Hello,

We sell toys online, and we want a walking, barking plush puppy on a wired leash for children from three years up. While the child holds the control in the leash's handle, the puppy steps straight ahead, barks, nods and wags its tail. It stops on release. We plan 100,000 a year.

Without its leash the puppy must fit a packing space 240 mm long, 180 mm wide and 230 mm high, but stand at least 180 mm tall so that it looks right beside a child. Keep it under 500 g with cells. The leash is 700 mm long. The legs should step fast enough for 110 mm a second on a hard floor, before slip. It runs on standard AA cells (IEC LR6, up to 14.5 x 50.5 mm) at 4.5 V, draws about 2 W, and should play for three hours on a set.

It must pass ASTM F963. Please work with a pull of 67 N on any paw, the head, the eyes, the nose, the leash and the battery door, and a press of 133 N on the handle's control. The battery door opens only with a tool, and its fastener must not get lost.

Most returns of such toys come from a few causes. Children hold a leg while it walks, or bend the tail, and the drive breaks. Filling and hair get into the works. Toys start barking inside the parcel. Ours must survive all of that, and 0.9 m drops in its carton.

The puppy is white with drooping ears and a red bandana. The leash and handle are pink. It should feel soft wherever a child hugs it.

Kind regards,
Product manager, toys

**Design reasoning**

## What the brief asks of the mechanism

Steps, nod and wag always run together, so they can share one drive; the bark comes from a 27 mm speaker. The hard cases are abuse, not walking:

- **Walking.** 400 g weighs 3.9 N. If two feet slide with half of that at a friction of 0.3, the drag is about 0.6 N.
- **A pulled paw.** The hips stand 69 mm above the floor and the legs are driven 14 mm from the hip. 67 N on a paw becomes 67 x 69 / 14 = 330 N in the drive.
- **A held leg.** The motor must be able to run on without breaking a tooth.

## One crankshaft for legs, head and tail

| Choice | Taken | Alternative | Why it loses |
|---|---|---|---|
| Drive | one 130-size motor | a motor each for legs, head and tail | two more motors of 17 g, each with its own reduction, for motions that never run apart |
| Rear legs | a link from each front crank | a second crankshaft at the rear hips | it would stand at x = 85, against the end of the motor (58.5 to 83.5), and need a train 80 mm long |
| Progress | soles that grip one way | plain rubber soles | the legs swing equally both ways, so the dog would go back as far as it goes forward |
| Progress | swinging legs | driven wheels in the paws | the legs wouldn't step, and hair would reach the axles |

The torso is a hard box of 118.5 x 52 x 49 mm. The three cells lie low between the hips, with the gear case above them.

## Stepping at 110 mm a second

Two cranks of 3 mm throw stand 180 degrees apart. Each pin runs in a slot of its front leg, on average 14 mm from the hip, and swings it by asin(3/14) = 12.4 degrees each way. That moves the foot 30 mm. The side link drives a post below the rear hip, so the rear leg swings against the front one and diagonal legs move together.

The reduction is 3 x 3 x 3 x 2.33 = 63. At 7,000 rpm the crankshaft turns at 111 rpm, and two strokes a turn give 110 mm a second before slip.

Each sole is an arc about its hip, so the body doesn't bob. Six rows of leaning silicone lips stand 0.8 mm out of it. They fold when the foot slides forward and stand up against their slots on the push.

## Torque, and a child who holds a leg

The motor's 1 mN m gives 1 x 63 x 0.6 = 38 mN m at the crankshaft.

| Axis | Needed | Available from the crankshaft |
|---|---|---|
| Hips | 0.6 N at the feet, plus stretching cloth | 38 / 3 x 11 / 69 = 2.0 N at mid-stroke, with the pin nearest the hip |
| Neck | about 20 mN m (estimate) | 38 / 3 x 22.5 = 285 mN m |
| Tail | under 10 mN m (estimate) | a small share, through the head |

The axes share this torque, so the stretch of the cloth must be measured on samples.

The last gear runs loose on the crankshaft and drives through six ramps under a spring of 12.2 to 14.4 N. The ramps give 14.4 x tan(25 + 8.5 degrees) x 6.2 = 59 mN m. Friction in the jaws lifts that to about 68, which is 1.8 times the running torque. Run dry it slips near 97, so the clutch is greased. The controller also cuts the motor after half a second over 0.9 A.

At dead centre a pulled paw doesn't turn the crank, so the clutch can't help. The 6.4 mm crank pin then carries 330 N at a lever of 4.1 mm, or 53 MPa round its screw hole. Acetal yields near 65 MPa, but the notch at the pin's root still has to be worked out. The side link is 8 mm wide: at 7 mm it would buckle in its own plane at about 320 N, just short of that load. With 92 for its rib, the wider one bears 320 x (2 x 8³ + 92) / (2 x 7³ + 92) = 459 N.

## Nod and wag

An eccentric of 3 mm throw lifts a pushrod on a 22.5 mm arm, and the head nods about 8 degrees each way. A spring of 1.9 N, 8.5 mm ahead of the neck pin, takes 16 mN m of the head's overhang. The pin's ends lie deep in blind bosses, because a sideways push on the head spreads its lugs.

A horn on the head carrier moves a wire by about 2.35 mm each way. The tail's pivot leans back 45 degrees, so its 8.5 mm arm works as 6 mm and the tail wags about 23 degrees each way. Bent further, a finger on its lever meets a stop at 27 degrees.

## Skin, cells and leash

The skin is sewn shut all round, and a liner and a stretch gusset close the neck. The belly cloth is glued under the battery box's bezel. Slack cloth at each leg and at the tail lets them swing.

The door has two hooks and an M3 screw in a brass insert; a nylon washer keeps the screw in the door. A slide switch beside it cuts all power for shipping.

The leash carries only the button's signal and a polyester strand. A crimped ferrule takes the pull at each end: its 8 mm flange can't pass the 5 mm opening. In the handle the pad stops on ribs after 0.7 mm, and a rubber buffer takes what the switch's 0.25 mm doesn't.

## Materials and processes at 100,000 a year

| Pieces | Material | Process and what it asks |
|---|---|---|
| Torso, gear case, legs, soles, skull, head carrier, battery parts, handle | ABS | injection moulded; even walls, draft, screw wells cored from outside |
| Gears, cranks, links, pushrod, eccentric, collar | acetal | injection moulded; runs on steel and ABS, and greased on acetal |
| Clutch dog | PA6 | injection moulded; unlike the acetal it slides on |
| Tail lever | PP | injection moulded; bends with the tail |
| Sole grips | silicone | moulded; the lips strip from the core |
| Nose, cord grommets | PVC | injection moulded; the nose's stem is staked |
| Crankshaft | steel C45 | sawn from drawn 3 mm square |
| Tail wire | stainless steel 304 | bent; one toe set after fitting |
| Curved skin panels | plush fabric | stretched over pads, so they need no darts |
| Belly, neck pieces, bandana | fabric | cut on steel-rule dies |
| Contacts | steel DC01 | stamped and nickel-plated |
| Clutch and neck springs; cell springs | stainless steel 304; spring steel | coiled; the cell springs nickel-plated for solder |
| Sound board, button board | FR4 | etched and soldered |

Motor, speaker, switches, cells, axles, the neck pin, safety eyes, screws, the door's insert, washers, cord ferrules, the button's buffer, the cord tie and wadding are bought.

## Assembly and service

The gearbox is built and greased first, with board and head carrier on it. It goes into the right torso half with speaker, battery box, leash and tail linkage. All plugs face the open side and go in before the left half closes. Cranks, legs and links follow, and the bare mechanism runs on cells before any cloth covers it. After sewing, only the cells in the puppy can be changed; the handle still opens with four screws.

## Check against the brief

- **Size:** met; about 207 x 154 x 200 mm, within 240 x 180 x 230 mm and over 180 mm tall.
- **Mass:** met; about 400 g of the 500 g, an estimate.
- **Leash of 700 mm:** met; the cord is drawn 700 mm long.
- **AA cells at 4.5 V:** met; the bay takes three of 14.5 x 50.5 mm. The draw of about 2 W is to be tested.
- **Stops on release:** met; the pad has 0.4 mm of free play, so it never holds the switch down. A straight course is to be tested.
- **Nod, wag and bark:** nod and wag met, at about 8 and 23 degrees each way; the bark is to be tested.
- **Colours, ears and bandana:** met; white plush, hanging ears, red bandana, pink leash and handle.
- **110 mm a second before slip:** not shown. 2 x 29.8 mm x 111 / 60 gives 110 only at the motor's rated 7,000 rpm and 4.5 V, with no margin; its speed under load has to be measured, and it falls as the cells run down. Real speed on each floor is to be tested. Is that enough for you, or must the speed hold as the cells run down? A lower reduction would raise it, but load the motor and the cells more.
- **Three hours:** to be tested. 2 W / 4.5 V x 3 h = 1.3 Ah, near what alkaline AA cells give at that current.
- **67 N on a paw:** to be tested; on paper the side link bears 459 N in its own plane against 330 N. Sideways it buckles near 430 N, but the load lies 1.3 mm beside its section's middle, so with ends free to tilt it yields near 310 N and needs a deeper rib. The front leg's slot yields locally and needs a thicker arm, so that more of it bears on the pin, or a stronger plastic before release. By estimate a rear leg pushed sideways gives way near 78 N.
- **67 N on head, eyes, nose and door:** to be tested; the door bows by an estimated 0.8 mm.
- **67 N on the leash:** to be tested; the back is laid out for 70 N, a thin margin. If it cracks, its 2.4 mm wall must be thicker.
- **133 N on the control:** to be tested; it puts about 6 MPa on the stop ribs.
- **Tool-only door, captive screw:** met; the screw has a cross recess, and its 5.5 mm washer can't pass the door's 3.4 mm hole.
- **Held leg, bent tail:** clutch and stop provided; life to be tested. Until the tail reaches its stop, the wire and pushrod take the bend; that load is still to be calculated.
- **Filling and hair:** case, torso and skin lie round the gears, but the cranks and side links run just under the cloth; to be tested. The paws' wadding needs a sewn cover on top, which isn't in the model yet.
- **No barking in the parcel:** to be tested. The switch cuts all power, but its knob stands 2.6 mm out of the belly, so the carton must keep it from being pushed on.
- **Soft to hug:** missed at the flanks, where cloth without filling lies over the side links. Head, back, paws and tail are filled; to be judged on samples. Before release each flank needs a covered foam pad sewn inside it and body panels cut wider, so that the pad stays clear of the links; its thickness has to be found on those samples. The model doesn't have the pads or the wider panels yet.
- **0.9 m drops and the rest of ASTM F963, with sound level:** to be tested.

One more trade-off: the handle leaves about 14 mm between grip and paw, enough for small fingers only.

design.py (build123d, millimetres) builds the pieces and their assembly, and ends with product, the parts list, where each made piece names the folder of its shop programs. Its other words: bodies: what moves as one, the first standing still; joins: how the copies of a body hold; joints: a tree, each at 0 in the pose drawn; holds_by: the pair that keeps a setting, or hand, or load; stops: copies that meet at the end of a range; loops: pins that close a linkage; couples: gears, screws, belts and cables; followers: pushed along until they touch; springs: their two ends; cables: drawn only; order: each copy with the way it comes from, and how far; show: about six seconds of the product at work; set: formed after fitting; along: threaded on before the wire is fixed; slings: cloth or cord fast to two bodies; in_place: wound, tied or threaded where it sits; yearly: how many are made in a year; spec: the ratings, loads, sizes and flows of such a product; turn: leaves its place by turning; drives: what moves each axis; balances: it walks, flies, swims or balances. Part 1 of 3:

FILE: design.py
"""Walking, barking plush puppy with a wired leash.

The dog faces -x and its left side is -y; the front hips lie at x = 0. A pair of numbers is a place (x, z) seen from the left,
and its angles run from +x toward +z. One 130 motor turns a crankshaft through 63:1; the cranks swing the legs, an eccentric
nods the head, and a wire from the head carrier wags the tail about a raked pivot. The soles grip one way only; two strokes of 30 mm
a turn give 110 mm a second less their slip."""
import math
from bisect import bisect
from functools import cache
from itertools import accumulate

from build123d import *


LEFT, RIGHT = -1, 1


def turned(angle, length=1.0, start=(0, 0)):
    """The place that lies length away from start at that angle."""
    return start[0] + length * math.cos(math.radians(angle)), start[1] + length * math.sin(math.radians(angle))


def bearing(a, b):
    return math.degrees(math.atan2(b[1] - a[1], b[0] - a[0]))


# ---------------------------------------------------------------- plush
PLUSH = 2
LINING = 0.5
# Head: skull, muzzle, cheeks and neck are ovals (x, z, half length, half width, half height) that flow into each other.
HEAD_OVALS = [(-19, 155, 45, 50, 45), (-50, 112, 27, 38, 30), (-25, 121, 25, 42, 26), (-1, 114, 31, 30, 28)]
HEAD_DENTS = [(-54, -24, 142, 18, 6), (-54, 24, 142, 18, 6), (-77, 0, 118, 13, 3.5)]  # threads pull the eyes and the nose in: x, y, z, radius, depth
HEAD_MIDDLE, HEAD_TILT, HEAD_FULLNESS, HEAD_BLEND = Vector(-30, 0, 126), 26, 2.35, 2.75
NECK_SEAM = Plane((-38, 0, 84), x_dir=(turned(HEAD_TILT)[0], 0, turned(HEAD_TILT)[1]), z_dir=(-turned(HEAD_TILT)[1], 0, turned(HEAD_TILT)[0]))
MUZZLE_SEAM, GUSSET_THICK = 1.5, 0.5  # along the neck's seam plane
EYE_AT, EYE_D, EYE_HIGH = (-49, 32, 143), 18, 6
NOSE_AT, NOSE_WIDE, NOSE_TALL, NOSE_HIGH = (-74, 0, 117), 23, 15, 7
STEM_D, STEM_LONG, LOCK_WASHER_D = 5, 7, 11.5  # safety eye and nose stems
NOSE_WASHER_D, NOSE_WASHER_THICK, STAKE_D, STAKE_HIGH = 15, 1.2, 8, 1.4  # DIN 9021 M5, under the staked end of the stem
# Ear, from the root to the tip: its front edge, its crown and its back edge (x, y, z each).
EAR_ROWS = [(-28, 31, 187, -12, 31, 187, 4, 31, 180), (-36, 46, 182, -12, 44, 188, 11, 43, 180), (-44, 60, 173, -11, 57, 183, 17, 52, 174),
            (-47, 69, 162, -12, 67, 167, 21, 57, 159), (-48, 73, 146, -12, 72, 147, 23, 60, 143), (-46, 73, 127, -10, 72, 126, 23, 61, 124),
            (-41, 71, 107, -6, 69, 105, 23, 60, 105)]
EAR_ROOT, LINING_ROOT, EAR_ROUND, EAR_PUFF, LINING_PUFF = 34.5, 42, 0.7, 0.9, 0.8
# Trunk, from below: z, chest x, shoulder (x, y, radius), half waist, haunch (x, y, radius), rump x, and how far the outline wraps round each limb.
TRUNK_ROWS = [(42, -14, 3, 32, 19, 30, 84, 33, 21, 96, 100), (46, -20, 3, 31, 19, 33, 84, 32, 22, 99, 92), (54, -26, 0, 26, 23, 39, 83, 29, 23, 102, 76),
              (66, -28, 1, 21, 24, 42, 82, 24, 24, 105, 60), (80, -28, 3, 17, 25, 42, 81, 18, 25, 105, 48), (92, -25, 1, 13, 25, 37, 80, 13, 24, 104, 42),
              (100, -21, 1, 8, 22, 29, 79, 8, 22, 101, 40), (104, -10, 6, 4, 16, 20, 77, 4, 16, 93, 40), (106, 3, 12, 2, 8, 9, 73, 2, 8, 82, 40)]
LEG_SEAM, PAW_HEM, PAW_TOP, BACK_SEAM = 46, 4.4, 22, 108  # legs and tail are sleeves of their own; the hem stays 1 off the floor in a stride
INSEAM_Y, INSEAM_Z, INSEAM_SLOPE = 26, 42, 0.8  # from that height up, the inside of each sleeve lies flat, clear of the battery door
NECK_HOLE_X, NECK_HOLE_D, CORD_X, CORD_HOLE_D = 1, 40, 56, 4
LINER_TOP, LINER_THICK, LINER_SPAN = 124, 1, 358
BELLY_THICK = 1
# Legs, from below; the paws curve up so that they roll: z, middle x, middle y, half length, half width.
FRONT_LEG_ROWS = [(4.8, 0, 35, 14, 14), (5.4, -1, 35, 21.5, 20.5), (8, -2.5, 35, 25.5, 22.5), (12, -4, 35, 27, 23), (18, -3, 35, 25, 22), (28, -1, 35, 21, 20), (37, 2, 33, 19, 19), (46, 3, 31, 19, 19),
                  (50, 3, 30, 19, 19)]
REAR_LEG_ROWS = [(4.8, 80, 35, 14, 14), (5.4, 80, 35, 21, 21), (7.5, 82, 35, 25, 23), (11, 83, 35, 26, 23), (18, 84, 35, 24, 22), (28, 86, 35, 21, 20), (37, 85, 33, 21, 21), (46, 84, 32, 22, 22),
                 (50, 84, 31, 22, 22)]
# Tail, from its root: x, z, radius. The first four rows lie in line with the trunk's collar.
TAIL_ROWS = [(82, 92, 11), (92, 100.5, 11), (102, 109, 11), (111, 117, 10.5), (116, 129, 10), (111, 140, 9), (99, 146, 6)]
TAIL_SLACK = 8  # so much of the tail above its seam is left unfilled
# Bandana: a cone about the neck, with four soft folds, turned so that its point hangs in one. Hem and neckline are (angle, height on the cone).
BANDANA_AT, BANDANA_R, BANDANA_LEAN, BANDANA_TURN, BANDANA_FLARE, BANDANA_THICK = (5, 0, 104), 37.5, 6, -21, 13, 1
BANDANA_FOLDS, BANDANA_FOLD_R = 4, 33
BANDANA_HEM = [[(-179, -2), (-155, -1), (-130, -3), (-90, -12), (-40, -19), (-2, -26), (20, -37), (35, -49), (48, -61)],
               [(48, -61), (68, -49), (87, -38), (107, -27), (124, -18), (144, -9), (179, -2)]]
BANDANA_NECKLINE = [(-179, 14), (-100, 14), (-67, 13), (-49, 6), (-29, -1), (-9, -8), (21, -15), (48, -11), (69, -2), (91, 6), (109, 13), (141, 14), (179, 14)]

# ---------------------------------------------------------------- axes
HIP_Z, HIP_SPAN, ROCKER, THROW = 69, 80, 14, 3
FRONT_HIP, REAR_HIP = (0, HIP_Z), (HIP_SPAN, HIP_Z)
CRANK_ANGLE = math.degrees(math.acos(2 * ROCKER / HIP_SPAN))  # the side links stand square to both rockers at mid-stride
CRANK = turned(CRANK_ANGLE, ROCKER, FRONT_HIP)
REAR_POST = turned(CRANK_ANGLE, -ROCKER, REAR_HIP)
CRANK_PIN = {side: turned(CRANK_ANGLE, -side * THROW, CRANK) for side in (LEFT, RIGHT)}
LINK_LONG = math.dist(CRANK_PIN[LEFT], REAR_POST)
NECK, NECK_ARM = (-6, HIP_Z + 45), 22.5
NECK_PIN = (NECK[0] + NECK_ARM, NECK[1])
ECCENTRIC = turned(CRANK_ANGLE - 90, THROW, CRANK)
ROD_LONG, ROD_ANGLE = math.dist(ECCENTRIC, NECK_PIN), bearing(ECCENTRIC, NECK_PIN)
WIRE_FRONT = (NECK[0] + 2, NECK[1] - 16.5)  # on a horn of the head carrier
TAIL_AT, TAIL_RAKE, TAIL_ARM = (88.5, 92.5), 45, 8.5  # the pivot leans back along the tail's root, so the tip sweeps 27 from side to side
TAIL_WAY = Vector(turned(TAIL_RAKE)[0], 0, turned(TAIL_RAKE)[1])
WIRE_REAR = (TAIL_AT[0], -TAIL_ARM)  # seen from above

# ---------------------------------------------------------------- gear train
MODULE, PRESSURE_ANGLE, BACKLASH = 0.5, 20, 0.06
PINION_TEETH, CROWN_TEETH, SMALL_TEETH, WHEEL_TEETH, DRIVE_TEETH, CLUTCH_TEETH = 10, 30, 12, 36, 18, 42
RATIO = CROWN_TEETH / PINION_TEETH * (WHEEL_TEETH / SMALL_TEETH) ** 2 * CLUTCH_TEETH / DRIVE_TEETH
TRAIN_Z, STAGE = 80.5, MODULE * (SMALL_TEETH + WHEEL_TEETH) / 2
THIRD_AXLE = (CRANK[0] + math.sqrt((MODULE * (DRIVE_TEETH + CLUTCH_TEETH) / 2) ** 2 - (CRANK[1] - TRAIN_Z) ** 2), TRAIN_Z)
SECOND_AXLE, CROWN_AXLE = (THIRD_AXLE[0] + STAGE, TRAIN_Z), (THIRD_AXLE[0] + 2 * STAGE, TRAIN_Z)
AXLE_D, AXLE_LONG, AXLE_END, RUN, END_PLAY = 2, 20, -5.8, 0.2, 0.2  # RUN: play of a moulded bearing
GEAR_PLAY, JOURNAL_PLAY, CROWN_PLAY = 0.1, 0.15, 0.1  # closer, so that the tooth forces can't open the meshes
MOTOR_X, MOTOR_Y, MOTOR_SHAFT = CROWN_AXLE[0] + 14.7, 6.7, 9.5
PINION_LONG, PINION_FLOOR = 5.3, 0.8  # it bottoms on the shaft's end, 0.9 clear of the crown gear's own pinion
MOTOR_LONG, MOTOR_D, MOTOR_FLATS, MOTOR_NOSE_D, MOTOR_TAIL_D, MOTOR_SHAFT_D = 25, 20, 15, 6, 10, 2  # 130-size can
CROWN_PITCH_Y = MOTOR_Y + MODULE * PINION_TEETH / 2
# Where each gear lies across the body (from y, to y).
CROWN_DISC_Y, CROWN_PINION_Y, CROWN_HUB_Y = (CROWN_PITCH_Y + 0.7, 11.4), 4.3, 12
SECOND_WHEEL_Y, SECOND_PINION_Y = (4.8, 7.3), 0.8
THIRD_WHEEL_Y, THIRD_PINION_Y, HUB_Y, HUB_D = (1.3, 3.5), -3.2, 7.7, 4.2  # the wheel passes beside the eccentric's flange
CLUTCH_Y, DOG_Y, DOG_D = (-2.5, 0.5), -5.5, 13
RAMPS, RAMP_HIGH, RAMP_FLANK = 6, 0.7, 65  # the flanks stand so far from the axis that friction can't lock them
JAWS, JAW_SPAN, JAW_BORE, JAW_LONG = 3, 57, 8.4, 5.4
COLLAR_Y, STRAP_Y, ECCENTRIC_D = -13, (5.4, 7.8), 12.4
SLEEVE_D, SLEEVE_END = 5.8, CLUTCH_Y[0] + 0.3  # where the collar's sleeve butts on the eccentric
SHAFT_AF, SHAFT_LONG, SHAFT_GRIP, JOURNAL_D = 3, 51, 0.08, 6.2  # the square carries the torque; the case and the front legs trap what is pressed on it
DOG_TRAVEL = DOG_Y - COLLAR_Y - JAW_LONG
# 12.2 to 14.4 N. Greased (friction 0.15) the clutch slips at 68 mN m; run dry (0.25) at 97, still under the motor's stall of 150 or more.
CLUTCH_SPRING = dict(wire=0.8, outer=8, active_coils=3, free_length=11.3, fitted_length=DOG_Y - COLLAR_Y)
CASE_HALF, CASE_LEFT, CASE_R, CASE_HIGH, CASE_END = 16, -5.4, 13.4, 23.4, MOTOR_X + MOTOR_LONG + 1.85
CASE_BOSS_Y, CASE_BOSS_D, CASE_PEG, CASE_PEG_D, TOWER_D = 18.5, 9.2, (70, TRAIN_Z), 4, 18
CASE_SCREWS = [(-3, HIP_Z), *((MOTOR_X - 4.3, TRAIN_Z + z) for z in (-7.1, 7.1))]
MOTOR_TAG, MOTOR_TAG_APART = MOTOR_LONG - 2.5, 4.4

# ---------------------------------------------------------------- torso and legs
WALL, RIB, FIT_DRAFT, DRAFT, SHELL_DRAFT, SHUT_OFF = 1.6, 1.2, 0.55, 0.7, 2, 3
TORSO_X, TORSO_Z, TORSO_HALF, TORSO_EDGE, TORSO_CORNERS = (-20, 98.5), (52, 101), 26, 6, (8, 8, 9, 12)
FLOOR = TORSO_HALF - WALL
TORSO_SCREWS = [(-6, 59.4), (-12, 88), (90.5, 61), (90.5, 76)]
SCREW_D, PILOT_D, CLEAR_D, BOSS_D, WELL_D, WELL_BOSS_D, SEAT = 2.3, 1.9, 2.6, 5, 5.2, 7.6, 2.5
NECK_WINDOW, LUG_Y, NECK_PIN_D, NECK_PIN_LONG = (-11.8, 26.2), 10.8, 3, 32  # the pin lies deep in both lugs, which a sideways push on the head spreads
SKULL_R, SKULL_HALF, SKULL_WALL, SKULL_UP, SKULL_LEAN, SKULL_SCREW = 34, 38, 1.3, 45, 17, (18, -8)
BLADE_HALF, MAST_HALF, FIN_HALF = 1, 9, 9
SPRING_X, SPRING_Z = NECK[0] - 8.5, (95.3, 112)
NECK_SPRING = dict(wire=0.4, outer=5, active_coils=10, free_length=25, fitted_length=SPRING_Z[1] - SPRING_Z[0])  # 2 N: bears the head's overhang
TAIL_JOURNAL_D, TAIL_BEARING, TAIL_FLANGE_D, TAIL_ARM_THICK = 5, (6, 14.6), 6.8, 1.8  # the bearing's ends along the pivot
TAIL_FINGER, TAIL_FINGER_HALF, TAIL_STOP, TAIL_BLADE_WIDE, TAIL_LAND, TAIL_EYE_D = 10, 1.4, 27, 6, 1, 1.55  # TAIL_STOP: the lever's angle at either stop
TAIL_STOP_OUT, TAIL_STOP_Y = turned(TAIL_STOP + 90, TAIL_FINGER_HALF, turned(TAIL_STOP, TAIL_FINGER))  # where the finger's tip meets a stop
WIRE_D, WIRE_BEND, WIRE_Y, WIRE_RISE, HOOK_FRONT, HOOK_REAR, HOOK_TOE = 1.2, 1.3, -2.7, 1.8, 6.5, 4.2, 2.6
KEEPER_X, KEEPER_Y, KEEPER_Z = NECK_WINDOW[1] + 1.6, -6.2, 93.6  # a rib that keeps the tail wire's front hook in its hole
SPEAKER_X, SPEAKER_Z, SPEAKER_D, SPEAKER_RIM = -17.7, 71, 27, 2.4
BOARD_AT, BOARD_SIZE, BOARD_THICK, BOARD_HOLES = (41, CASE_LEFT - 4.5, 81.5), (44, 21), 1.2, [(-18.5, 7), (18.5, -7)]
PLUGS = {"speaker": (-16, -7), "leash": (-4.2, -7), "motor": (9.5, -7), "battery": (16.6, 6.6)}  # four kinds of socket: no plug fits another's
LEG_Y, LINK_Y, PIN_END, PIN_D, ROD_PIN_D = (28.6, 31.1), (31.4, 33.4), 33.7, 6.4, 4.6
SLOT_ARM_R, LINK_WIDE, LINK_RIB = 9, 8, (2.8, 4.2)  # a push of 67 N on a paw puts 330 N on the crank pin at dead centre
HIP_D, HIP_RING_D, HIP_SCREW_D, HIP_PILOT_D, HIP_RIB_X, HIP_RIB_Y = 7.6, 14, 2.6, 2.1, 2.9, 17.4
SHIN_HALF, SHIN_DEEP, FLANGE = 7, 10.5, 1.7
HIP_COLLAR_D, HIP_COLLAR_BORE = 13.8, 10.8  # on the rear legs, round the hip screw's head
FOOT_Y, FOOT_Z, FOOT_LONG, FOOT_WIDE, FOOT_THICK, FOOT_CORNER = 35, 7, 29, 18, 1.8, 2.5
SOLE_D, SOLE_SEAT, SOLE_SPIGOT_D, SKID = 35, FOOT_Z - 2.4, 6, 0.8  # SKID: how far the grip's lips stand below the sole
GRIP_THICK, LIPS, LIP_PITCH, LIP_THICK, LIP_LEAN, LIP_Y, LIP_ROOM = 1.2, 6, 5, 1, 15, (4.4, 8.6), 1.9  # the lips span the whole roll of the sole
CORD_WALL, CORD_NECK, CORD_FLANGE = 2.4, 4.6, 1  # where the leash is anchored
FERRULE_D, FERRULE_LONG, FERRULE_FLANGE_D = 3.4, 2.8, 8

# ---------------------------------------------------------------- battery bay for three AA cells (IEC LR6, up to 14.5 x 50.5)
CELL_D, CELL_LONG, CELL_PITCH, CELL_Z = 14.3, 50.3, 14.8, 59.4
BAY_X, BAY_HALF, BAY_TOP, BAY_WALL, BAY_LEDGE = (12, 67.6), 22.6, 67, 1.4, 65.4
BAY_MIDDLE = sum(BAY_X) / 2
TONGUE_X, TONGUE_HALF, TONGUE_TOP = (-0.7, 85), 8, 54.1
BEZEL_Z, BEZEL_HALF, BEZEL_EAR = LEG_SEAM + BELLY_THICK, 25.5, (26, 58, 29)  # the belly's cloth is glued under the bezel; its ears: x, x, y
DOOR_THICK, DOOR_SEAT, DOOR_LAP, DOOR_PLAY, DOOR_TAB_HALF = 2, 50.6, 0.9, 0.25, 6.3  # the door lies flush in the bezel
DOOR_SCREW_X, DOOR_SCREW_Z, DOOR_SCREW_D, INSERT_D, INSERT_LONG, RETAINER_D, RETAINER_THICK = 5.5, 48.8, 3, 4, 4, 5.5, 0.5
HOOK_X, HOOK_Y, HOOK_Z = (BAY_X[1] + BAY_WALL + 0.05, 72.3), (10.5, 19.5), (BEZEL_Z + BAY_WALL + 0.2, DOOR_SEAT - 0.2)
SWITCH_Z, INSERT_Z = BEZEL_Z + BAY_WALL, DOOR_SEAT + RETAINER_THICK + 0.2
SWITCH_X, SWITCH_SIZE, SWITCH_TRAVEL, SWITCH_KNOB, SWITCH_PITCH = 79.9, (6.7, 12.7, 6.4), 2.2, 3.9, 4.7  # SS12D10
CONTACT_THICK, CONTACT_WIDE, CONTACT_LOW, CONTACT_FACE, TAB_WIDE, TAB_OFFSET = 0.46, 11, 54.4, 27.2, 3, 4  # CONTACT_FACE from the bay's middle
BARB, BARB_Z = 0.3, BAY_LEDGE + 1.8
CONTACT_RECESS = 0.7  # behind its ledge: the plus pip of an LR6, 1 high at the least, reaches it
CELL_SPRING = dict(wire=0.45, outer=5, active_coils=3, free_length=7.2, fitted_length=2 * CONTACT_FACE - CELL_LONG)

# ---------------------------------------------------------------- leash handle: x along the grip, y toward the cord, z = 0 at the seam
HANDLE_AT, HANDLE_TURN, HANDLE_TILT = (37.5, -90.5), -66, 6
POD_HALF, POD_EDGE, HANDLE_WALL = 9, 4, 1.5
TOES, TOE_R, TOE_PAD_D = [(-16.5, 6.5), (-6.2, 0), (6.2, 0), (16.5, 6.5)], 8.2, 10
HEEL_SIDE, HEEL_Y, HEEL_R = (8.5, 15), 21, 13
PAD_OUTLINE = [(0, 9), (5, 10.5), (8.5, 14), (13, 16), (14, 21), (8.5, 26), (0, 29)]
PAD_Y, KEY_TRAVEL, PAD_TRAVEL, PAD_FLOAT = 19, 0.25, 0.7, 0.4  # the pad has free play, so that it never holds the switch down
BUFFER_D, BUFFER_THICK = 4, 2  # a rubber buffer takes what the pad travels further than the switch
PAD_STOPS = [(0, 9.6, 5, RIB), *((side * x, y, long, wide) for side in (LEFT, RIGHT) for x, y, long, wide in ((13, 20.5, RIB, 4), (6.3, 27.4, 3.5, RIB)))]
GRIP_Y, GRIP_HALF, LOOP_CORNER, LOOP_TURN, LOOP_WIDE, LOOP_HIGH = -32, 15.5, 6, 45, 9, 11
INLAY_LONG, INLAY_OUT, INLAY_THICK = 27, 6, 4
HANDLE_SCREWS = [(side * x, y) for side in (LEFT, RIGHT) for x, y in ((17.3, 15), (GRIP_HALF + 2, GRIP_Y + 0.4))]
HANDLE_SEAT = 2.2
KEY_PAD_Y, KEY_PAD_APART = 5.3, 3.6  # for the leash's cores
KEY_BOARD_SIZE, KEY_BOARD_Z, KEY_BOARD_THICK, KEY_BOARD_HOLE, KEY_HIGH = (23, 14), -2.2, 1, 8.3, 3.5
CORD_D, CORE_D, LEAD_D, TIE_R = 2.8, 0.8, 1, 6
# The hank's loops, in the order they are wound: angle, length, width, and how far each stands off the hank's plane.
HANK_LOOPS = [(178, 28, 7, 4), (-36, 25, 10, 4), (163, 29, 7, 2), (-6, 25, 9, 2), (196, 22, 7, 2), (-31, 21, 8, -2), (142, 26, 13, -1), (-12, 21, 8, -3), (171, 25, 8, -4)]


# ================================================================ features
def side_plane(y):
    """The side view at y."""
    return Plane.XZ.offset(-y)


def drawn(face, way, length, draft=0.0):
    """A flat face drawn out along way; draft narrows it, and a negative draft widens it."""
    face = face.face() if isinstance(face, Sketch) else face
    face = face if face.normal_at().dot(Vector(way)) > 0 else -face
    return Solid.extrude_taper(face, Vector(way) * length, draft) if draft else Solid.extrude(face, Vector(way) * length)


def across(face, y0, y1, draft=0.0):
    """A side outline drawn from y0 to y1."""
    return drawn(side_plane(y0) * face, (0, math.copysign(1, y1 - y0), 0), abs(y1 - y0), draft)


def upright(face, z0, z1, draft=0.0):
    """A plan outline drawn from z0 to z1."""
    return drawn(Plane.XY.offset(z0) * face, (0, 0, math.copysign(1, z1 - z0)), abs(z1 - z0), draft)


def polygon(*corners):
    return Face(Wire.make_polygon([Vector(*c) for c in corners]))


def oblong(u0, u1, v0, v1, radius=0.0):
    face = polygon((u0, v0), (u1, v0), (u1, v1), (u0, v1))
    return face.fillet_2d(radius, face.vertices()) if radius else face


def square(size):
    return oblong(-size / 2, size / 2, -size / 2, size / 2)


def lobe(a, ra, b, rb):
    """The outline that a belt takes round two circles."""
    way, lean = bearing(a, b), math.degrees(math.acos((ra - rb) / math.dist(a, b)))
    p = [turned(way + k * lean, r, c) for c, r, k in ((a, ra, 1), (a, ra, -1), (b, rb, -1), (b, rb, 1))]
    return Face(Wire([Edge.make_three_point_arc(p[0], turned(way, -ra, a), p[1]), Edge.make_line(p[1], p[2]),
                      Edge.make_three_point_arc(p[2], turned(way, rb, b), p[3]), Edge.make_line(p[3], p[0])]))


def rod(start, way, d, length, draft=0.0):
    plane = Plane(start, z_dir=way)
    if draft:
        return Solid.make_cone(d / 2, d / 2 - length * math.tan(math.radians(draft)), length, plane)
    return Solid.make_cylinder(d / 2, length, plane)


def peg(at, d, y0, y1, draft=0.0):
    """A round feature across the body, d wide at y0."""
    return rod((at[0], y0, at[1]), (0, math.copysign(1, y1 - y0), 0), d, abs(y1 - y0), draft)


def post(at, d, z0, z1, draft=0.0):
    """An upright round feature, d wide at z0."""
    return rod((*at, z0), (0, 0, math.copysign(1, z1 - z0)), d, abs(z1 - z0), draft)


def spigot(at, d, y0, y1, lead=0.3, draft=0.0):
    """A peg whose end at y1 has a lead-in."""
    way = math.copysign(1, y1 - y0)
    end_d = d - 2 * (abs(y1 - y0) - lead) * math.tan(math.radians(draft))
    return peg(at, d, y0, y1 - way * lead, draft).fuse(peg(at, end_d, y1 - way * lead, y1, 45))


def socket(at, d, y0, y1, lead=0.3, draft=0.0):
    """A bore whose mouth at y0 has a lead-in."""
    way = math.copysign(1, y1 - y0)
    return peg(at, d + 2 * lead, y0, y0 + way * lead, 45).fuse(peg(at, d, y0 + way * lead, y1, draft))


def pilot(at, y0, y1):
    """For a tapping screw that enters at y0."""
    return peg(at, PILOT_D, y0, y1, FIT_DRAFT)


def square_socket(af, y0, y1, lead=0.3):
    way = math.copysign(1, y1 - y0)
    return across(square(af + 2 * lead), y0, y0 + way * lead, 45).fuse(across(square(af), y0 + way * lead, y1))


def block(x0, x1, y0, y1, z0, z1):
    return upright(oblong(min(x0, x1), max(x0, x1), min(y0, y1), max(y0, y1)), z0, z1)


def put(*solids):
    for solid in solids:
        add(solid)


def cut(*solids):
    for solid in solids:
        add(solid, mode=Mode.SUBTRACT)


def keep(solid):
    add(solid, mode=Mode.INTERSECT)


def mirrored(piece):
    with BuildPart() as other:
        add(piece)
        mirror(about=Plane.XZ, mode=Mode.REPLACE)
    return other.part


# ================================================================ soft forms
def evenly(count, start=0.0, end=1.0):
    return [start + (end - start) * k / (count - 1) for k in range(count)]


def flow(rows, shares, skip=0):
    """Rows at these shares of a smooth curve through the given ones; skip leaves so many rows at each end as a run-in."""
    steps = [math.dist(a, b) for a, b in zip(rows, rows[1:])]
    rates = [[(v - u) / h for u, v in zip(a, b)] for a, b, h in zip(rows, rows[1:], steps)]
    slopes = [rates[0], *([(p * k + q * h) / (h + k) for p, q in zip(a, b)] for a, b, h, k in zip(rates, rates[1:], steps, steps[1:])), rates[-1]]
    run, out = [0, *accumulate(steps)], []
    for share in shares:
        s = run[skip] + (run[-1 - skip] - run[skip]) * share
        k = max(min(bisect(run, s), len(steps)) - 1, 0)
        h, t = steps[k], (s - run[k]) / steps[k]
        out.append([(1 + 2 * t) * (1 - t) ** 2 * a + t * (1 - t) ** 2 * h * p + t * t * (3 - 2 * t) * b + t * t * (t - 1) * h * q
                    for a, b, p, q in zip(rows[k], rows[k + 1], slopes[k], slopes[k + 1])])
    return out


def round_about(count):
    return [turned(360 * k / count) for k in range(count)]


def middle(ring):
    return sum(ring, Vector()) / len(ring)


def grown(rings, by):
    """The rings of a surface that lies by outside the given one."""
    normals = [[(ring[(j + 1) % len(ring)] - ring[j - 1]).cross(rings[min(i + 1, len(rings) - 1)][j] - rings[max(i - 1, 0)][j]).normalized()
                for j in range(len(ring))] for i, ring in enumerate(rings)]
    waist, centre = len(rings) // 2, middle(rings[len(rings) // 2])
    by *= math.copysign(1, sum((p - centre).dot(n) for p, n in zip(rings[waist], normals[waist])))
    return [[p + n * by for p, n in zip(ring, row)] for ring, row in zip(rings, normals)]


def lofted(rings, seams=1):
    """A smooth solid through closed rings of points, with flat ends; a thin one takes a seam along each edge."""
    def flat(ring):
        centre = middle(ring)
        normal = sum(((p - centre).cross(q - centre) for p, q in zip(ring, ring[1:] + ring[:1])), Vector()).normalized()
        return [p - normal * (p - centre).dot(normal) for p in ring]

    def wire(ring):
        count = len(ring) // seams
        if seams == 1:
            return Wire([Edge.make_spline(ring, periodic=True, parameters=list(range(count + 1)))])
        return Wire([Edge.make_spline((ring * 2)[k:k + count + 1], parameters=list(range(count + 1))) for k in range(0, len(ring), count)])

    return Solid.make_loft([wire(ring) for ring in (flat(rings[0]), *rings[1:-1], flat(rings[-1]))])


def on_head(toward):
    """Where the head's surface lies, seen from its middle along toward."""
    (x0, y0, z0), (dx, dy, dz), near, far, n = HEAD_MIDDLE, Vector(toward).normalized(), 0, 110, HEAD_FULLNESS
    while far - near > 0.002:
        r = (near + far) / 2
        p = (x0 + r * dx, y0 + r * dy, z0 + r * dz)
        dent = sum(depth * math.exp(-(math.dist(p, at) / radius) ** 2) for *at, radius, depth in HEAD_DENTS)
        depths = [(1 - (abs((p[0] - x) / a) ** n + abs(p[1] / b) ** n + abs((p[2] - z) / c) ** n) ** (1 / n)) * min(a, b, c) - dent for x, z, a, b, c in HEAD_OVALS]
        near, far = (r, far) if sum(math.exp(depth / HEAD_BLEND) for depth in depths) > 1 else (near, r)
    return HEAD_MIDDLE + Vector(dx, dy, dz) * near


def face_plane(at, sunk=0.0):
    """The plane that touches the head next to that place; its x lies level."""
    way = Vector(at) - HEAD_MIDDLE
    level = way.cross(Vector(0, 0, 1)).normalized()
    spans = [on_head(way + step * 3) - on_head(way - step * 3) for step in (level, level.cross(way).normalized())]
    normal = spans[1].cross(spans[0]).normalized()
    return Plane(on_head(way) - normal * sunk, x_dir=Vector(0, 0, 1).cross(normal), z_dir=normal)


@cache
def head_form(inset):
    rings = [[on_head(NECK_SEAM.x_dir * -along + (Vector(0, c, 0) + NECK_SEAM.z_dir * s) * out) for c, s in round_about(46)]
             for along, out in map(turned, evenly(44, 2, 178))]
    return lofted(grown(rings, -inset))


@cache
def trunk_rings(inset):
    rings = []
    for z, chest, fx, fy, fr, waist, rx, ry, rr, rump, wrap in flow(TRUNK_ROWS, evenly(26)):
        half = [(chest, 0), *(turned(125 - wrap * k / 2, fr, (fx, fy)) for k in range(-2, 3)), ((fx + rx) / 2, waist),
                *(turned(55 - wrap * k / 2, rr, (rx, ry)) for k in range(-2, 3)), (rump, 0)]
        half = flow([(half[1][0], -half[1][1]), *half, (half[-2][0], -half[-2][1])], evenly(35), skip=1)
        ring = [Vector(x, y, z) for x, y in half] + [Vector(x, -y, z) for x, y in half[-2:0:-1]]
        rings.append(ring[17:] + ring[:17])
    return grown(rings, -inset)


def collared(form, collar, inset):
    """The form with a collar on it; inside the cloth, their crease is round."""
    joined = form.fuse(collar)
    creases = [edge for edge in joined.edges() if all(shape.shell().distance_to(edge @ 0.5) < 0.01 for shape in (form, collar))]
    return joined.fillet(inset + 0.2, creases).solid() if inset else joined.solid()


@cache
def trunk_form(inset):
    (x0, z0, radius), (x1, z1, _) = TAIL_ROWS[0], TAIL_ROWS[2]
    grow, form = 2 * (PLUSH - inset), lofted(trunk_rings(inset))
    for collar in (post((NECK_HOLE_X, 0), NECK_HOLE_D + grow, TORSO_Z[1] - 12, BACK_SEAM + 12), post((CORD_X, 0), CORD_HOLE_D + grow, TORSO_Z[1] - 4, BACK_SEAM + 12),
                   Solid.make_cylinder(radius - inset, 44, Plane((x0, 0, z0), x_dir=(0, 1, 0), z_dir=(x1 - x0, 0, z1 - z0)))):
        form = collared(form, collar, inset)
    return form


def inseam(y, z):
    """y, eased outward where it would lie under the battery door."""
    ease = lambda over, blend: blend * math.log1p(math.exp(over / blend))
    limit = INSEAM_Y - INSEAM_SLOPE * ease(INSEAM_Z - z, 1.5)
    return limit + ease(y - limit, 2)


@cache
def leg_form(which, inset):
    """The left front or rear leg about its hip."""
    rows, hip = (FRONT_LEG_ROWS, FRONT_HIP) if which == "front" else (REAR_LEG_ROWS, REAR_HIP)
    rings = [[Vector(x - hip[0] + a * s, -inseam(y - b * c, z), z - HIP_Z) for c, s in round_about(32)] for z, x, y, a, b in flow(rows, evenly(24))]
    return collared(lofted(grown(rings, -inset)), post((0, -FOOT_Y), SOLE_D + 2 * (PLUSH - inset), 11 - HIP_Z, -10 - HIP_Z), inset)


@cache
def tail_form(inset):
    rings = []
    for (x, z, r), ahead, behind in zip(*(flow(TAIL_ROWS, [s + step for s in evenly(18)]) for step in (0, 0.01, -0.01))):
        way = Vector(ahead[0] - behind[0], 0, ahead[1] - behind[1]).normalized()
        rings.append([Vector(x, 0, z) + (Vector(0, c, 0) + way.cross(Vector(0, s, 0))) * r for c, s in round_about(18)])
    last, centre = rings[-1], middle(rings[-1])
    rings += [[centre + (p - centre) * c * (1 - 0.25 * s * c) + way * r * s * 1.2 for p in last] for c, s in map(turned, (20, 38, 55, 70, 84))]
    return lofted(grown(rings, -inset))


@cache
def ear_form(part, cloth):
    """The left ear's pad, or that of its lining, with cloth of that thickness on it."""
    def crown(u, s):
        row = flow(EAR_ROWS, [s])[0]
        front, top, back = (Vector(row[k], -row[k + 1], row[k + 2]) for k in (0, 3, 6))
        return top + (back - front) * (u / 2) + ((back + front) / 2 - top) * (u * u)

    def point(u, s, out):
        return crown(u, s) + (crown(u, s + 0.01) - crown(u, s - 0.01)).cross(crown(u + 0.01, s) - crown(u - 0.01, s)).normalized() * out

    tip = [(EAR_ROUND + (1 - EAR_ROUND) * along, width) for along, width in map(turned, (82, 72, 61, 50, 40, 30, 21, 13, 7, 3, 0.8))]
    section = [turned(angle - 20 * turned(2 * angle)[1]) for angle in evenly(37, 0, 360)[:-1]]  # close together round the edges
    rings = []
    for s, width in [(s, 1) for s in evenly(14, 0, EAR_ROUND)] + tip:
        blunt = [(c * width, math.copysign(round(abs(n) * width, 6) ** 0.4, n)) for c, n in section]
        if part == "ear":
            rings.append([point(u, s, EAR_PUFF * n) for u, n in blunt])
        else:
            rings.append([point(0.95 * u - 0.14 * math.tanh(2 * s), 1.03 * s, LINING_PUFF * (n - 1) - EAR_PUFF - PLUSH - LINING + 0.5) for u, n in blunt])
    return lofted(grown(rings, cloth), seams=2)


EYE_PLANES = {side: face_plane((EYE_AT[0], side * EYE_AT[1], EYE_AT[2]), 0.5) for side in (LEFT, RIGHT)}
NOSE_PLANE = face_plane(NOSE_AT, -0.3)
WASHER_PLANES = [plane.offset(0.3 - PLUSH) for plane in EYE_PLANES.values()]
NOSE_BACK = -0.3 - PLUSH  # where its washer lies on the cloth
ROOM = 300  # reaches past the whole dog


def above_neck_seam(y0, y1, lift=0.0, front=-ROOM, back=ROOM):
    return NECK_SEAM.location * block(front, back, y0, y1, lift, ROOM)


def stem_hole(plane, d=STEM_D, depth=STEM_LONG):
    return rod(plane.origin + plane.z_dir * 2, -plane.z_dir, d, depth + 2)


@cache
def make_head_panel_left():
    with BuildPart() as panel:
        put(head_form(0))
        keep(above_neck_seam(-ROOM, 0, front=MUZZLE_SEAM))
        cut(head_form(PLUSH), stem_hole(EYE_PLANES[LEFT]))
    return panel.part


def make_muzzle_panel():
    """In one piece, so that the nose's stem stands in a closed hole."""
    with BuildPart() as panel:
        put(head_form(0))
        keep(above_neck_seam(-ROOM, ROOM, -ROOM, back=MUZZLE_SEAM))
        cut(head_form(PLUSH), stem_hole(NOSE_PLANE))
    return panel.part


def make_head_panel_right():
    return mirrored(make_head_panel_left())


@cache
def make_head_filling_left():
    with BuildPart() as filling:
        put(head_form(PLUSH))
        keep(above_neck_seam(-ROOM, 0, 7))
        cut(post((NECK_HOLE_X, 0), NECK_HOLE_D + 7, HIP_Z, NECK[1] + 18), SKULL_PLACE * skull_dome(0))
        cut(*(stem_hole(plane, d + 1, STEM_LONG + 0.5) for plane, d in ((EYE_PLANES[LEFT], LOCK_WASHER_D), (NOSE_PLANE, NOSE_WASHER_D))))
    return filling.part


def make_head_filling_right():
    return mirrored(make_head_filling_left())


@cache
def ear_pocket(part, cloth, root):
    with BuildPart() as pocket:
        put(ear_form(part, cloth))
        keep(block(-ROOM, ROOM, -ROOM, -root, 0, ROOM))
        cut(ear_form(part, 0))
    return pocket.part


def make_ear_left():
    return ear_pocket("ear", PLUSH, EAR_ROOT)


def make_ear_right():
    return mirrored(make_ear_left())


def make_ear_lining_left():
    """Pink knit, turned double so that it shows no raw edge."""
    return ear_pocket("lining", LINING, LINING_ROOT)


def make_ear_lining_right():
    return mirrored(make_ear_lining_left())


@cache
def make_body_panel_left():
    with BuildPart() as panel:
        put(trunk_form(0))
        keep(block(-ROOM, ROOM, -ROOM, 0, LEG_SEAM, BACK_SEAM))
        cut(trunk_form(PLUSH))
    return panel.part


def make_body_panel_right():
    return mirrored(make_body_panel_left())


def make_back_filling():
    with BuildPart() as filling:
        put(lofted(trunk_rings(PLUSH)))
        keep(block(NECK_WINDOW[1] + 2, TAIL_AT[0] - 12, -ROOM, ROOM, TORSO_Z[1] - 8, ROOM))
        cut(torso_shell(LEFT, 0), torso_shell(RIGHT, 0), cord_pad(LEFT), cord_pad(RIGHT), post((CORD_X, 0), 9, HIP_Z, BACK_SEAM))
    return filling.part


def make_neck_liner():
    """Stands round the trunk's collar and up into the head: it hides the nod, and keeps the filling from the linkage."""
    inner = NECK_HOLE_D / 2 + PLUSH
    with BuildPart() as liner:
        with BuildSketch(Plane.XZ):
            add(oblong(inner, inner + LINER_THICK, TRUNK_ROWS[-1][0], LINER_TOP))
        revolve(axis=Axis.Z, revolution_arc=LINER_SPAN)
    return liner.part


def make_neck_gusset():
    """Stretch knit, flat on the neck's seam plane. It closes the nape from the head's rim to the trunk and the liner, and gives with the nod."""
    liner = post((NECK_HOLE_X, 0), NECK_HOLE_D + 2 * (PLUSH + LINER_THICK), HIP_Z, LINER_TOP + 10)
    head, *neck = (NECK_SEAM.to_local_coords(form).intersect(oblong(-ROOM, ROOM, -ROOM, ROOM)).faces().sort_by(SortBy.AREA)[-1] for form in (head_form(0), lofted(trunk_rings(0)), liner))
    with BuildPart() as gusset:
        with BuildSketch():
            add(head)
            for inner in neck:
                add(inner, mode=Mode.SUBTRACT)
        extrude(amount=GUSSET_THICK, dir=(0, 0, -1))
    return gusset.part


def make_belly_panel():
    """Sewn to the trunk's hem and to the inner rim of each sleeve, and glued under the bezel all round the door and the switch."""
    columns = zip(*trunk_rings(PLUSH))
    edge = [next(a + (b - a) * ((LEG_SEAM - a.Z) / (b.Z - a.Z)) for a, b in zip(column, column[1:]) if b.Z > LEG_SEAM) for column in columns]
    (_, front, _, front_r, _), (_, rear, _, rear_r, _) = FRONT_LEG_ROWS[-2], REAR_LEG_ROWS[-2]
    with BuildPart() as panel:
        with BuildSketch(Plane.XY.offset(LEG_SEAM)):
            add(Face(Wire([Edge.make_spline([(p.X, p.Y) for p in edge], periodic=True)])))
            for side in (LEFT, RIGHT):  # the sleeves' mouths
                for x0, x1 in ((-ROOM, front + front_r - PLUSH), (rear - rear_r + PLUSH, ROOM)):
                    add(oblong(x0, x1, *sorted((side * (INSEAM_Y + PLUSH), side * ROOM)), 5), mode=Mode.SUBTRACT)
            add(door_outline(DOOR_PLAY + 0.2), mode=Mode.SUBTRACT)
            add(oblong(SWITCH_X - 3, SWITCH_X + 3, -5, 5, 1), mode=Mode.SUBTRACT)
        extrude(amount=BELLY_THICK)
    return panel.part


@cache
def leg_sleeve(which):
    with BuildPart() as sleeve:
        put(leg_form(which, 0))
        keep(block(-ROOM, ROOM, -ROOM, ROOM, PAW_HEM - HIP_Z, LEG_SEAM - HIP_Z))
        cut(leg_form(which, PLUSH))
    return sleeve.part


def paw_filling(which):
    """About the middle of the sole."""
    with BuildPart() as filling:
        put(Pos(0, FOOT_Y, HIP_Z) * leg_form(which, PLUSH))
        keep(block(-ROOM, ROOM, -ROOM, ROOM, FOOT_Z + FOOT_THICK, PAW_TOP))
        cut(upright(oblong(-SHIN_HALF, SHIN_HALF, LEG_Y[0] - FOOT_Y, FOOT_Y - LEG_Y[0]), 0, PAW_TOP))
    return filling.part


def make_front_paw_filling():
    return paw_filling("front")


def make_rear_paw_filling():
    return paw_filling("rear")


def make_front_sleeve_left():
    return leg_sleeve("front")


def make_front_sleeve_right():
    return mirrored(leg_sleeve("front"))


def make_rear_sleeve_left():
    return leg_sleeve("rear")


def make_rear_sleeve_right():
    return mirrored(leg_sleeve("rear"))


@cache
def make_tail_panel_left():
    with BuildPart() as panel:
        put(tail_form(0))
        keep(block(-ROOM, ROOM, -ROOM, 0, BACK_SEAM, ROOM))
        cut(tail_form(PLUSH))
    return panel.part


def make_tail_panel_right():
    return mirrored(make_tail_panel_left())


def make_tail_filling():
    with BuildPart() as filling:
        put(tail_form(PLUSH))
        keep(block(-ROOM, ROOM, -ROOM, ROOM, BACK_SEAM + TAIL_SLACK, ROOM))
        cut(tail_core())
    return filling.part


def bandana_cone(depth):
    """Flat sides that touch the cone, and rounded folds between them; the first side looks to -x."""
    up, out = turned(BANDANA_FLARE)
    rims = [Wire.make_polygon([(*turned(180 + 360 * (k + 0.5) / BANDANA_FOLDS, (BANDANA_R + (depth - z * out) / up) / turned(180 / BANDANA_FOLDS)[0]), z) for k in range(BANDANA_FOLDS)])
            for z in (-80, 17)]
    cone = Solid.make_loft(rims, ruled=True)
    return cone.fillet(BANDANA_FOLD_R + depth, [edge for edge in cone.edges() if edge.bounding_box().size.Z > 1])


def make_bandana():
    """About the axis of its cone; its ends meet at +x."""
    up, out = turned(BANDANA_FLARE)
    neckline = flow(BANDANA_NECKLINE, evenly(400))

    def section(angle, hem):
        top = min(neckline, key=lambda p: abs(p[0] - angle))[1]
        return Wire.make_polygon([(*turned(180 + angle, BANDANA_R - height * out / up + depth * up), height + depth * out) for height, depth in ((hem, -3), (hem, 10), (top, 10), (top, -3))])

    with BuildPart() as cloth:
        put(*(Solid.make_loft([section(*row) for row in flow(wing, evenly(16))]) for wing in BANDANA_HEM))
        keep(bandana_cone(BANDANA_THICK))
        cut(bandana_cone(0))
    return cloth.part


def make_eye():
    with BuildPart() as eye:
        with BuildSketch(Plane.XZ):
            with BuildLine():
                Polyline((0, EYE_HIGH), (0, -STEM_LONG), (STEM_D / 2 - 0.6, -STEM_LONG), (STEM_D / 2, 1 - STEM_LONG), (STEM_D / 2, 0), (EYE_D / 2, 0), (EYE_D / 2, 1))
                RadiusArc((EYE_D / 2, 1), (EYE_D / 2 - 2, 3.6), -6)  # the iris ring
                TangentArc((0, EYE_HIGH), (EYE_D / 2 - 2, 3.6), tangent=(1, 0))
            make_face()
        revolve(axis=Axis.Z)
    return eye.part


def nose_dome(inset):
    """A rounded triangle, broad above, domed toward +z."""
    return lofted([[Vector((NOSE_WIDE / 2 - inset) * size * c * (1 + 0.2 * s) * (1 + 0.08 * s * s), (NOSE_TALL / 2 - inset) * size * s * (1 + 0.08 * c * c), (NOSE_HIGH - inset) * rise - 0.3)
                    for c, s in round_about(20)] for size, rise in ((1, 0), (0.985, 0.2), (0.95, 0.42), (0.87, 0.65), (0.73, 0.84), (0.53, 0.96), (0.3, 1.02), (0.08, 1.04))])


def nose_blank(stem_end):
    """As moulded, with its stem down to that height."""
    with BuildPart() as nose:
        put(nose_dome(0))
        keep(block(-ROOM, ROOM, -ROOM, ROOM, 0, ROOM))
        cut(nose_dome(3.4))
        put(post((0, 0), STEM_D + 0.1, NOSE_HIGH - 2.5, stem_end, FIT_DRAFT))
        for side in (LEFT, RIGHT):  # nostrils
            cut(post((side * 4.6, -1.8), 5.2, NOSE_HIGH + 0.5, NOSE_HIGH - 2.6, 25))
    return nose.part


def make_nose():
    """The stem's end is heat-staked over the washer, and bears 500 N."""
    under = NOSE_BACK - NOSE_WASHER_THICK
    with BuildPart() as nose:
        put(nose_blank(under), post((0, 0), STAKE_D, under, under - STAKE_HIGH, 20))
    return nose.part


def washer(outside, bore, thick):
    with BuildPart() as ring:
        put(post((0, 0), outside, 0, thick))
        cut(post((0, 0), bore, 0, thick))
    return ring.part


def make_nose_washer():
    return washer(NOSE_WASHER_D, STEM_D + 0.3, NOSE_WASHER_THICK)


def make_lock_washer():
    """A steel push-on fastener: its six teeth lean back and bite into the stem."""
    with BuildPart() as washer:
        with BuildSketch(Plane.XZ):
            bore, knee = STEM_D / 2 - 0.075, 4.2
            add(polygon((LOCK_WASHER_D / 2, 0), (knee, 0), (bore, -1), (bore, -1.3), (knee, -0.25), (LOCK_WASHER_D / 2, -0.25)))
        revolve(axis=Axis.Z)
        cut(*(block(-knee, knee, -0.2, 0.2, 0, -2).rotate(Axis.Z, angle) for angle in (0, 60, 120)))
    return washer.part

# ================================================================ gear train
@cache
def gear_outline(teeth):
    """Involute teeth; one points to +x."""
    pitch_r = MODULE * teeth / 2
    base, tip, root = pitch_r * turned(PRESSURE_ANGLE)[0], pitch_r + MODULE, pitch_r - 1.3 * MODULE
    involute = lambda r: math.tan(a := math.acos(min(base / r, 1))) - a
    half = lambda r: math.degrees((math.pi * MODULE / 2 - BACKLASH) / (2 * pitch_r) + involute(pitch_r) - involute(r))
    foot, edges = max(base, root), []
    for k in range(teeth):
        at = 360 * k / teeth
        for hand in (-1, 1):
            edges.append(Edge.make_three_point_arc(*(turned(at + hand * half(r), r) for r in (foot, pitch_r, tip))))
            if root < foot:
                edges.append(Edge.make_line(turned(at + hand * half(foot), root), turned(at + hand * half(foot), foot)))
        edges.append(Edge.make_line(turned(at - half(tip), tip), turned(at + half(tip), tip)))
        edges.append(Edge.make_line(turned(at + half(foot), root), turned(at + 360 / teeth - half(foot), root)))
    return Face(Wire.combine(edges)[0])


def meshed(angle, at, teeth, other_at, other_teeth):
    """How the other gear stands when this one stands at that angle."""
    way = bearing(at, other_at)
    return way + 180 + 180 / other_teeth - (angle - way) * teeth / other_teeth


AXIS = (0, 0)


def make_motor_pinion():
    with BuildPart() as pinion:
        put(across(gear_outline(PINION_TEETH), 0, PINION_LONG))
        cut(socket(AXIS, MOTOR_SHAFT_D - 0.05, PINION_LONG, PINION_FLOOR))
    return pinion.part


def make_crown_gear():
    radius, rise = MODULE * CROWN_TEETH / 2, CROWN_DISC_Y[0] - CROWN_PITCH_Y + MODULE
    tooth = polygon((-0.52, 0), (0.52, 0), (0.1, -rise), (-0.1, -rise))
    with BuildPart() as gear:
        put(peg(AXIS, 2 * radius + 1.6, *CROWN_DISC_Y), peg(AXIS, HUB_D, CROWN_DISC_Y[1], CROWN_HUB_Y))
        put(across(gear_outline(SMALL_TEETH), CROWN_PINION_Y, CROWN_DISC_Y[0]))
        tooth = drawn(Plane((radius - 0.3, CROWN_DISC_Y[0], 0), x_dir=(0, 0, -1), z_dir=(1, 0, 0)) * tooth, (1, 0, 0), 1)
        add([tooth.rotate(Axis.Y, 360 * k / CROWN_TEETH) for k in range(CROWN_TEETH)])
        cut(socket(AXIS, AXLE_D + GEAR_PLAY, CROWN_PINION_Y, CROWN_HUB_Y))
    return gear.part


def compound_gear(wheel_y, pinion_teeth, pinion_y):
    with BuildPart() as gear:
        put(across(gear_outline(WHEEL_TEETH), *wheel_y), across(gear_outline(pinion_teeth), pinion_y, wheel_y[0]))
        put(peg(AXIS, HUB_D, wheel_y[1], HUB_Y, DRAFT))
        cut(socket(AXIS, AXLE_D + GEAR_PLAY, pinion_y, HUB_Y))
    return gear.part


def make_second_gear():
    return compound_gear(SECOND_WHEEL_Y, SMALL_TEETH, SECOND_PINION_Y)


def make_third_gear():
    return compound_gear(THIRD_WHEEL_Y, DRIVE_TEETH, THIRD_PINION_Y)


def clutch_ramps(inner, outer):
    """Radial teeth, which ride out of the dog when a leg is held."""
    foot = 0.2 + RAMP_HIGH * math.tan(math.radians(RAMP_FLANK))
    section = polygon((-foot, 0), (foot, 0), (0.2, -RAMP_HIGH), (-0.2, -RAMP_HIGH))
    ramp = drawn(Plane((inner, CLUTCH_Y[0], 0), x_dir=(0, 0, -1), z_dir=(1, 0, 0)) * section, (1, 0, 0), outer - inner)
    return [ramp.rotate(Axis.Y, 360 * k / RAMPS) for k in range(RAMPS)]


def jaws(first, root, way):
    """The dog slides in the collar's jaws. They lie far out, so that their friction doesn't lock the clutch."""
    rims = [[turned(first + k * JAW_SPAN / 2, d / 2) for k in (-1, 0, 1)] for d in (JAW_BORE, DOG_D - 0.2)]
    sector = Wire([*(Edge.make_three_point_arc(*rim) for rim in rims), *(Edge.make_line(rims[0][k], rims[1][k]) for k in (0, 2))])
    jaw = across(Face(sector), root, root + way * JAW_LONG, DRAFT)
    return [jaw.rotate(Axis.Y, 360 * k / JAWS) for k in range(JAWS)]


def make_clutch_gear():
    with BuildPart() as gear:
        put(across(gear_outline(CLUTCH_TEETH), *CLUTCH_Y), *clutch_ramps(3.8, DOG_D / 2 - 0.3))
        cut(socket(AXIS, JOURNAL_D + GEAR_PLAY, CLUTCH_Y[1], CLUTCH_Y[0]))
    return gear.part


def make_clutch_dog():
    with BuildPart() as dog:
        put(peg(AXIS, DOG_D, CLUTCH_Y[0], DOG_Y), *jaws(90, DOG_Y, LEFT))
        cut(*clutch_ramps(3.4, DOG_D), socket(AXIS, SLEEVE_D + RUN, CLUTCH_Y[0], DOG_Y))
    return dog.part


def make_eccentric():
    """Moulded onto the crankshaft: the clutch gear's journal, the neck's eccentric and the right main journal."""
    centre, flange = (0, -THROW), (STRAP_Y[0] - 1, STRAP_Y[0] - END_PLAY)
    with BuildPart() as sleeve:
        put(peg(centre, ECCENTRIC_D + 1.6, *flange), spigot(centre, ECCENTRIC_D, flange[1], STRAP_Y[1] + 0.1))
        put(spigot(AXIS, JOURNAL_D, STRAP_Y[1] - 0.3, CASE_BOSS_Y, draft=FIT_DRAFT))
        put(peg(AXIS, 8.6, flange[1], CLUTCH_Y[1], DRAFT), spigot(AXIS, JOURNAL_D, CLUTCH_Y[1], SLEEVE_END))
        cut(peg((0, -6), 3.8, STRAP_Y[1] + 0.1, flange[1] + 0.4), make_crankshaft())
    return sleeve.part


def make_shaft_collar():
    """Pressed on the crankshaft until its sleeve butts on the eccentric: it takes the dog's torque, and is the clutch spring's seat and the left main journal."""
    with BuildPart() as collar:
        put(peg(AXIS, DOG_D, COLLAR_Y, WALL - CASE_HALF + END_PLAY), spigot(AXIS, JOURNAL_D, COLLAR_Y - 1, -CASE_BOSS_Y, draft=FIT_DRAFT), *jaws(90 + 180 / JAWS, COLLAR_Y, RIGHT))
        put(spigot(AXIS, SLEEVE_D + 0.1, COLLAR_Y, SLEEVE_END, 0.15, FIT_DRAFT))
        cut(square_socket(SHAFT_AF - SHAFT_GRIP, COLLAR_Y + 1, -CASE_BOSS_Y, 0.12), across(square(SHAFT_AF + 0.16), COLLAR_Y + 1, SLEEVE_END, -FIT_DRAFT))
    return collar.part


def make_crankshaft():
    with BuildPart() as shaft:
        with BuildSketch(Plane.XZ):
            RectangleRounded(SHAFT_AF, SHAFT_AF, 0.2)
        extrude(amount=SHAFT_LONG / 2, both=True)
    return shaft.part


def make_crank():
    pin, web, hub_end = (THROW, 0), (-TORSO_HALF - 0.3, 0.3 - LEG_Y[0]), -CASE_BOSS_Y - 0.3
    with BuildPart() as crank:
        put(across(lobe(AXIS, 4.6, pin, PIN_D / 2 + 0.6), *web), spigot(AXIS, 7, web[0], hub_end, draft=DRAFT), spigot(pin, PIN_D, web[1], -PIN_END))
        cut(square_socket(SHAFT_AF - SHAFT_GRIP, hub_end, -SHAFT_LONG / 2), pilot(pin, -PIN_END, 6.7 - PIN_END))
    return crank.part


def make_side_link():
    """The rib keeps it from buckling when a leg is forced."""
    with BuildPart() as link:
        with BuildSketch(side_plane(-LINK_Y[0])):
            with Locations((LINK_LONG / 2, 0)):
                Rectangle(LINK_LONG, LINK_WIDE)
            with Locations(AXIS, (LINK_LONG, 0)):
                Circle(PIN_D / 2 + 2)
                Circle((PIN_D + RUN) / 2, mode=Mode.SUBTRACT)
        extrude(amount=LINK_Y[1] - LINK_Y[0])
        put(across(lobe((6.5, 0), LINK_RIB[0] / 2, (LINK_LONG - 6.5, 0), LINK_RIB[0] / 2), -LINK_Y[1], -LINK_Y[1] - LINK_RIB[1], DRAFT))
    return link.part


def make_pushrod():
    with BuildPart() as pushrod:
        with BuildSketch(side_plane(STRAP_Y[1])):
            with Locations((ROD_LONG / 2, 0)):
                Rectangle(ROD_LONG, 4.6)
            for x, outside, bore in ((0, ECCENTRIC_D + 3.2, ECCENTRIC_D + RUN), (ROD_LONG, 8, ROD_PIN_D + RUN)):
                with Locations((x, 0)):
                    Circle(outside / 2)
                    Circle(bore / 2, mode=Mode.SUBTRACT)
        extrude(amount=STRAP_Y[1] - STRAP_Y[0])
    return pushrod.part


def case_shell(side, inset):
    """One half of the gear case, from its seam to its floor; with an inset, the room in it."""
    floor = CASE_HALF - inset if side == RIGHT else CASE_LEFT + inset
    half = CASE_HIGH / 2 - inset
    shell = across(oblong(CRANK[0], CASE_END - inset, TRAIN_Z - half, TRAIN_Z + half, 2.4 - inset), MOTOR_Y, floor, DRAFT).fuse(
        peg(CRANK, 2 * (CASE_R - inset), MOTOR_Y, floor, DRAFT), peg(CASE_SCREWS[0], 11.2 - 2 * inset, MOTOR_Y, floor, DRAFT))
    return shell.fuse(peg(CRANK, TOWER_D - 2 * inset, floor, inset - CASE_HALF, DRAFT)) if side == LEFT else shell


def case_notches(side):
    """Openings in the rim: for the pushrod and for the motor's end cap."""
    return [across(oblong(CRANK[0] - 1.5, CRANK[0] + 13.5, CRANK[1] + 7, CRANK[1] + 16), MOTOR_Y, MOTOR_Y + side * 4.2, SHUT_OFF),
            rod((CASE_END - 2.5, MOTOR_Y, TRAIN_Z), (1, 0, 0), MOTOR_TAIL_D + 0.1, 4)]


def case_wells(side):
    """Cored from outside."""
    return [peg(at, 2.6, CASE_HALF, 4, FIT_DRAFT) for at in CASE_SCREWS] if side == RIGHT else []


def board_screws():
    return [(BOARD_AT[0] + u, BOARD_AT[2] + v) for u, v in BOARD_HOLES]
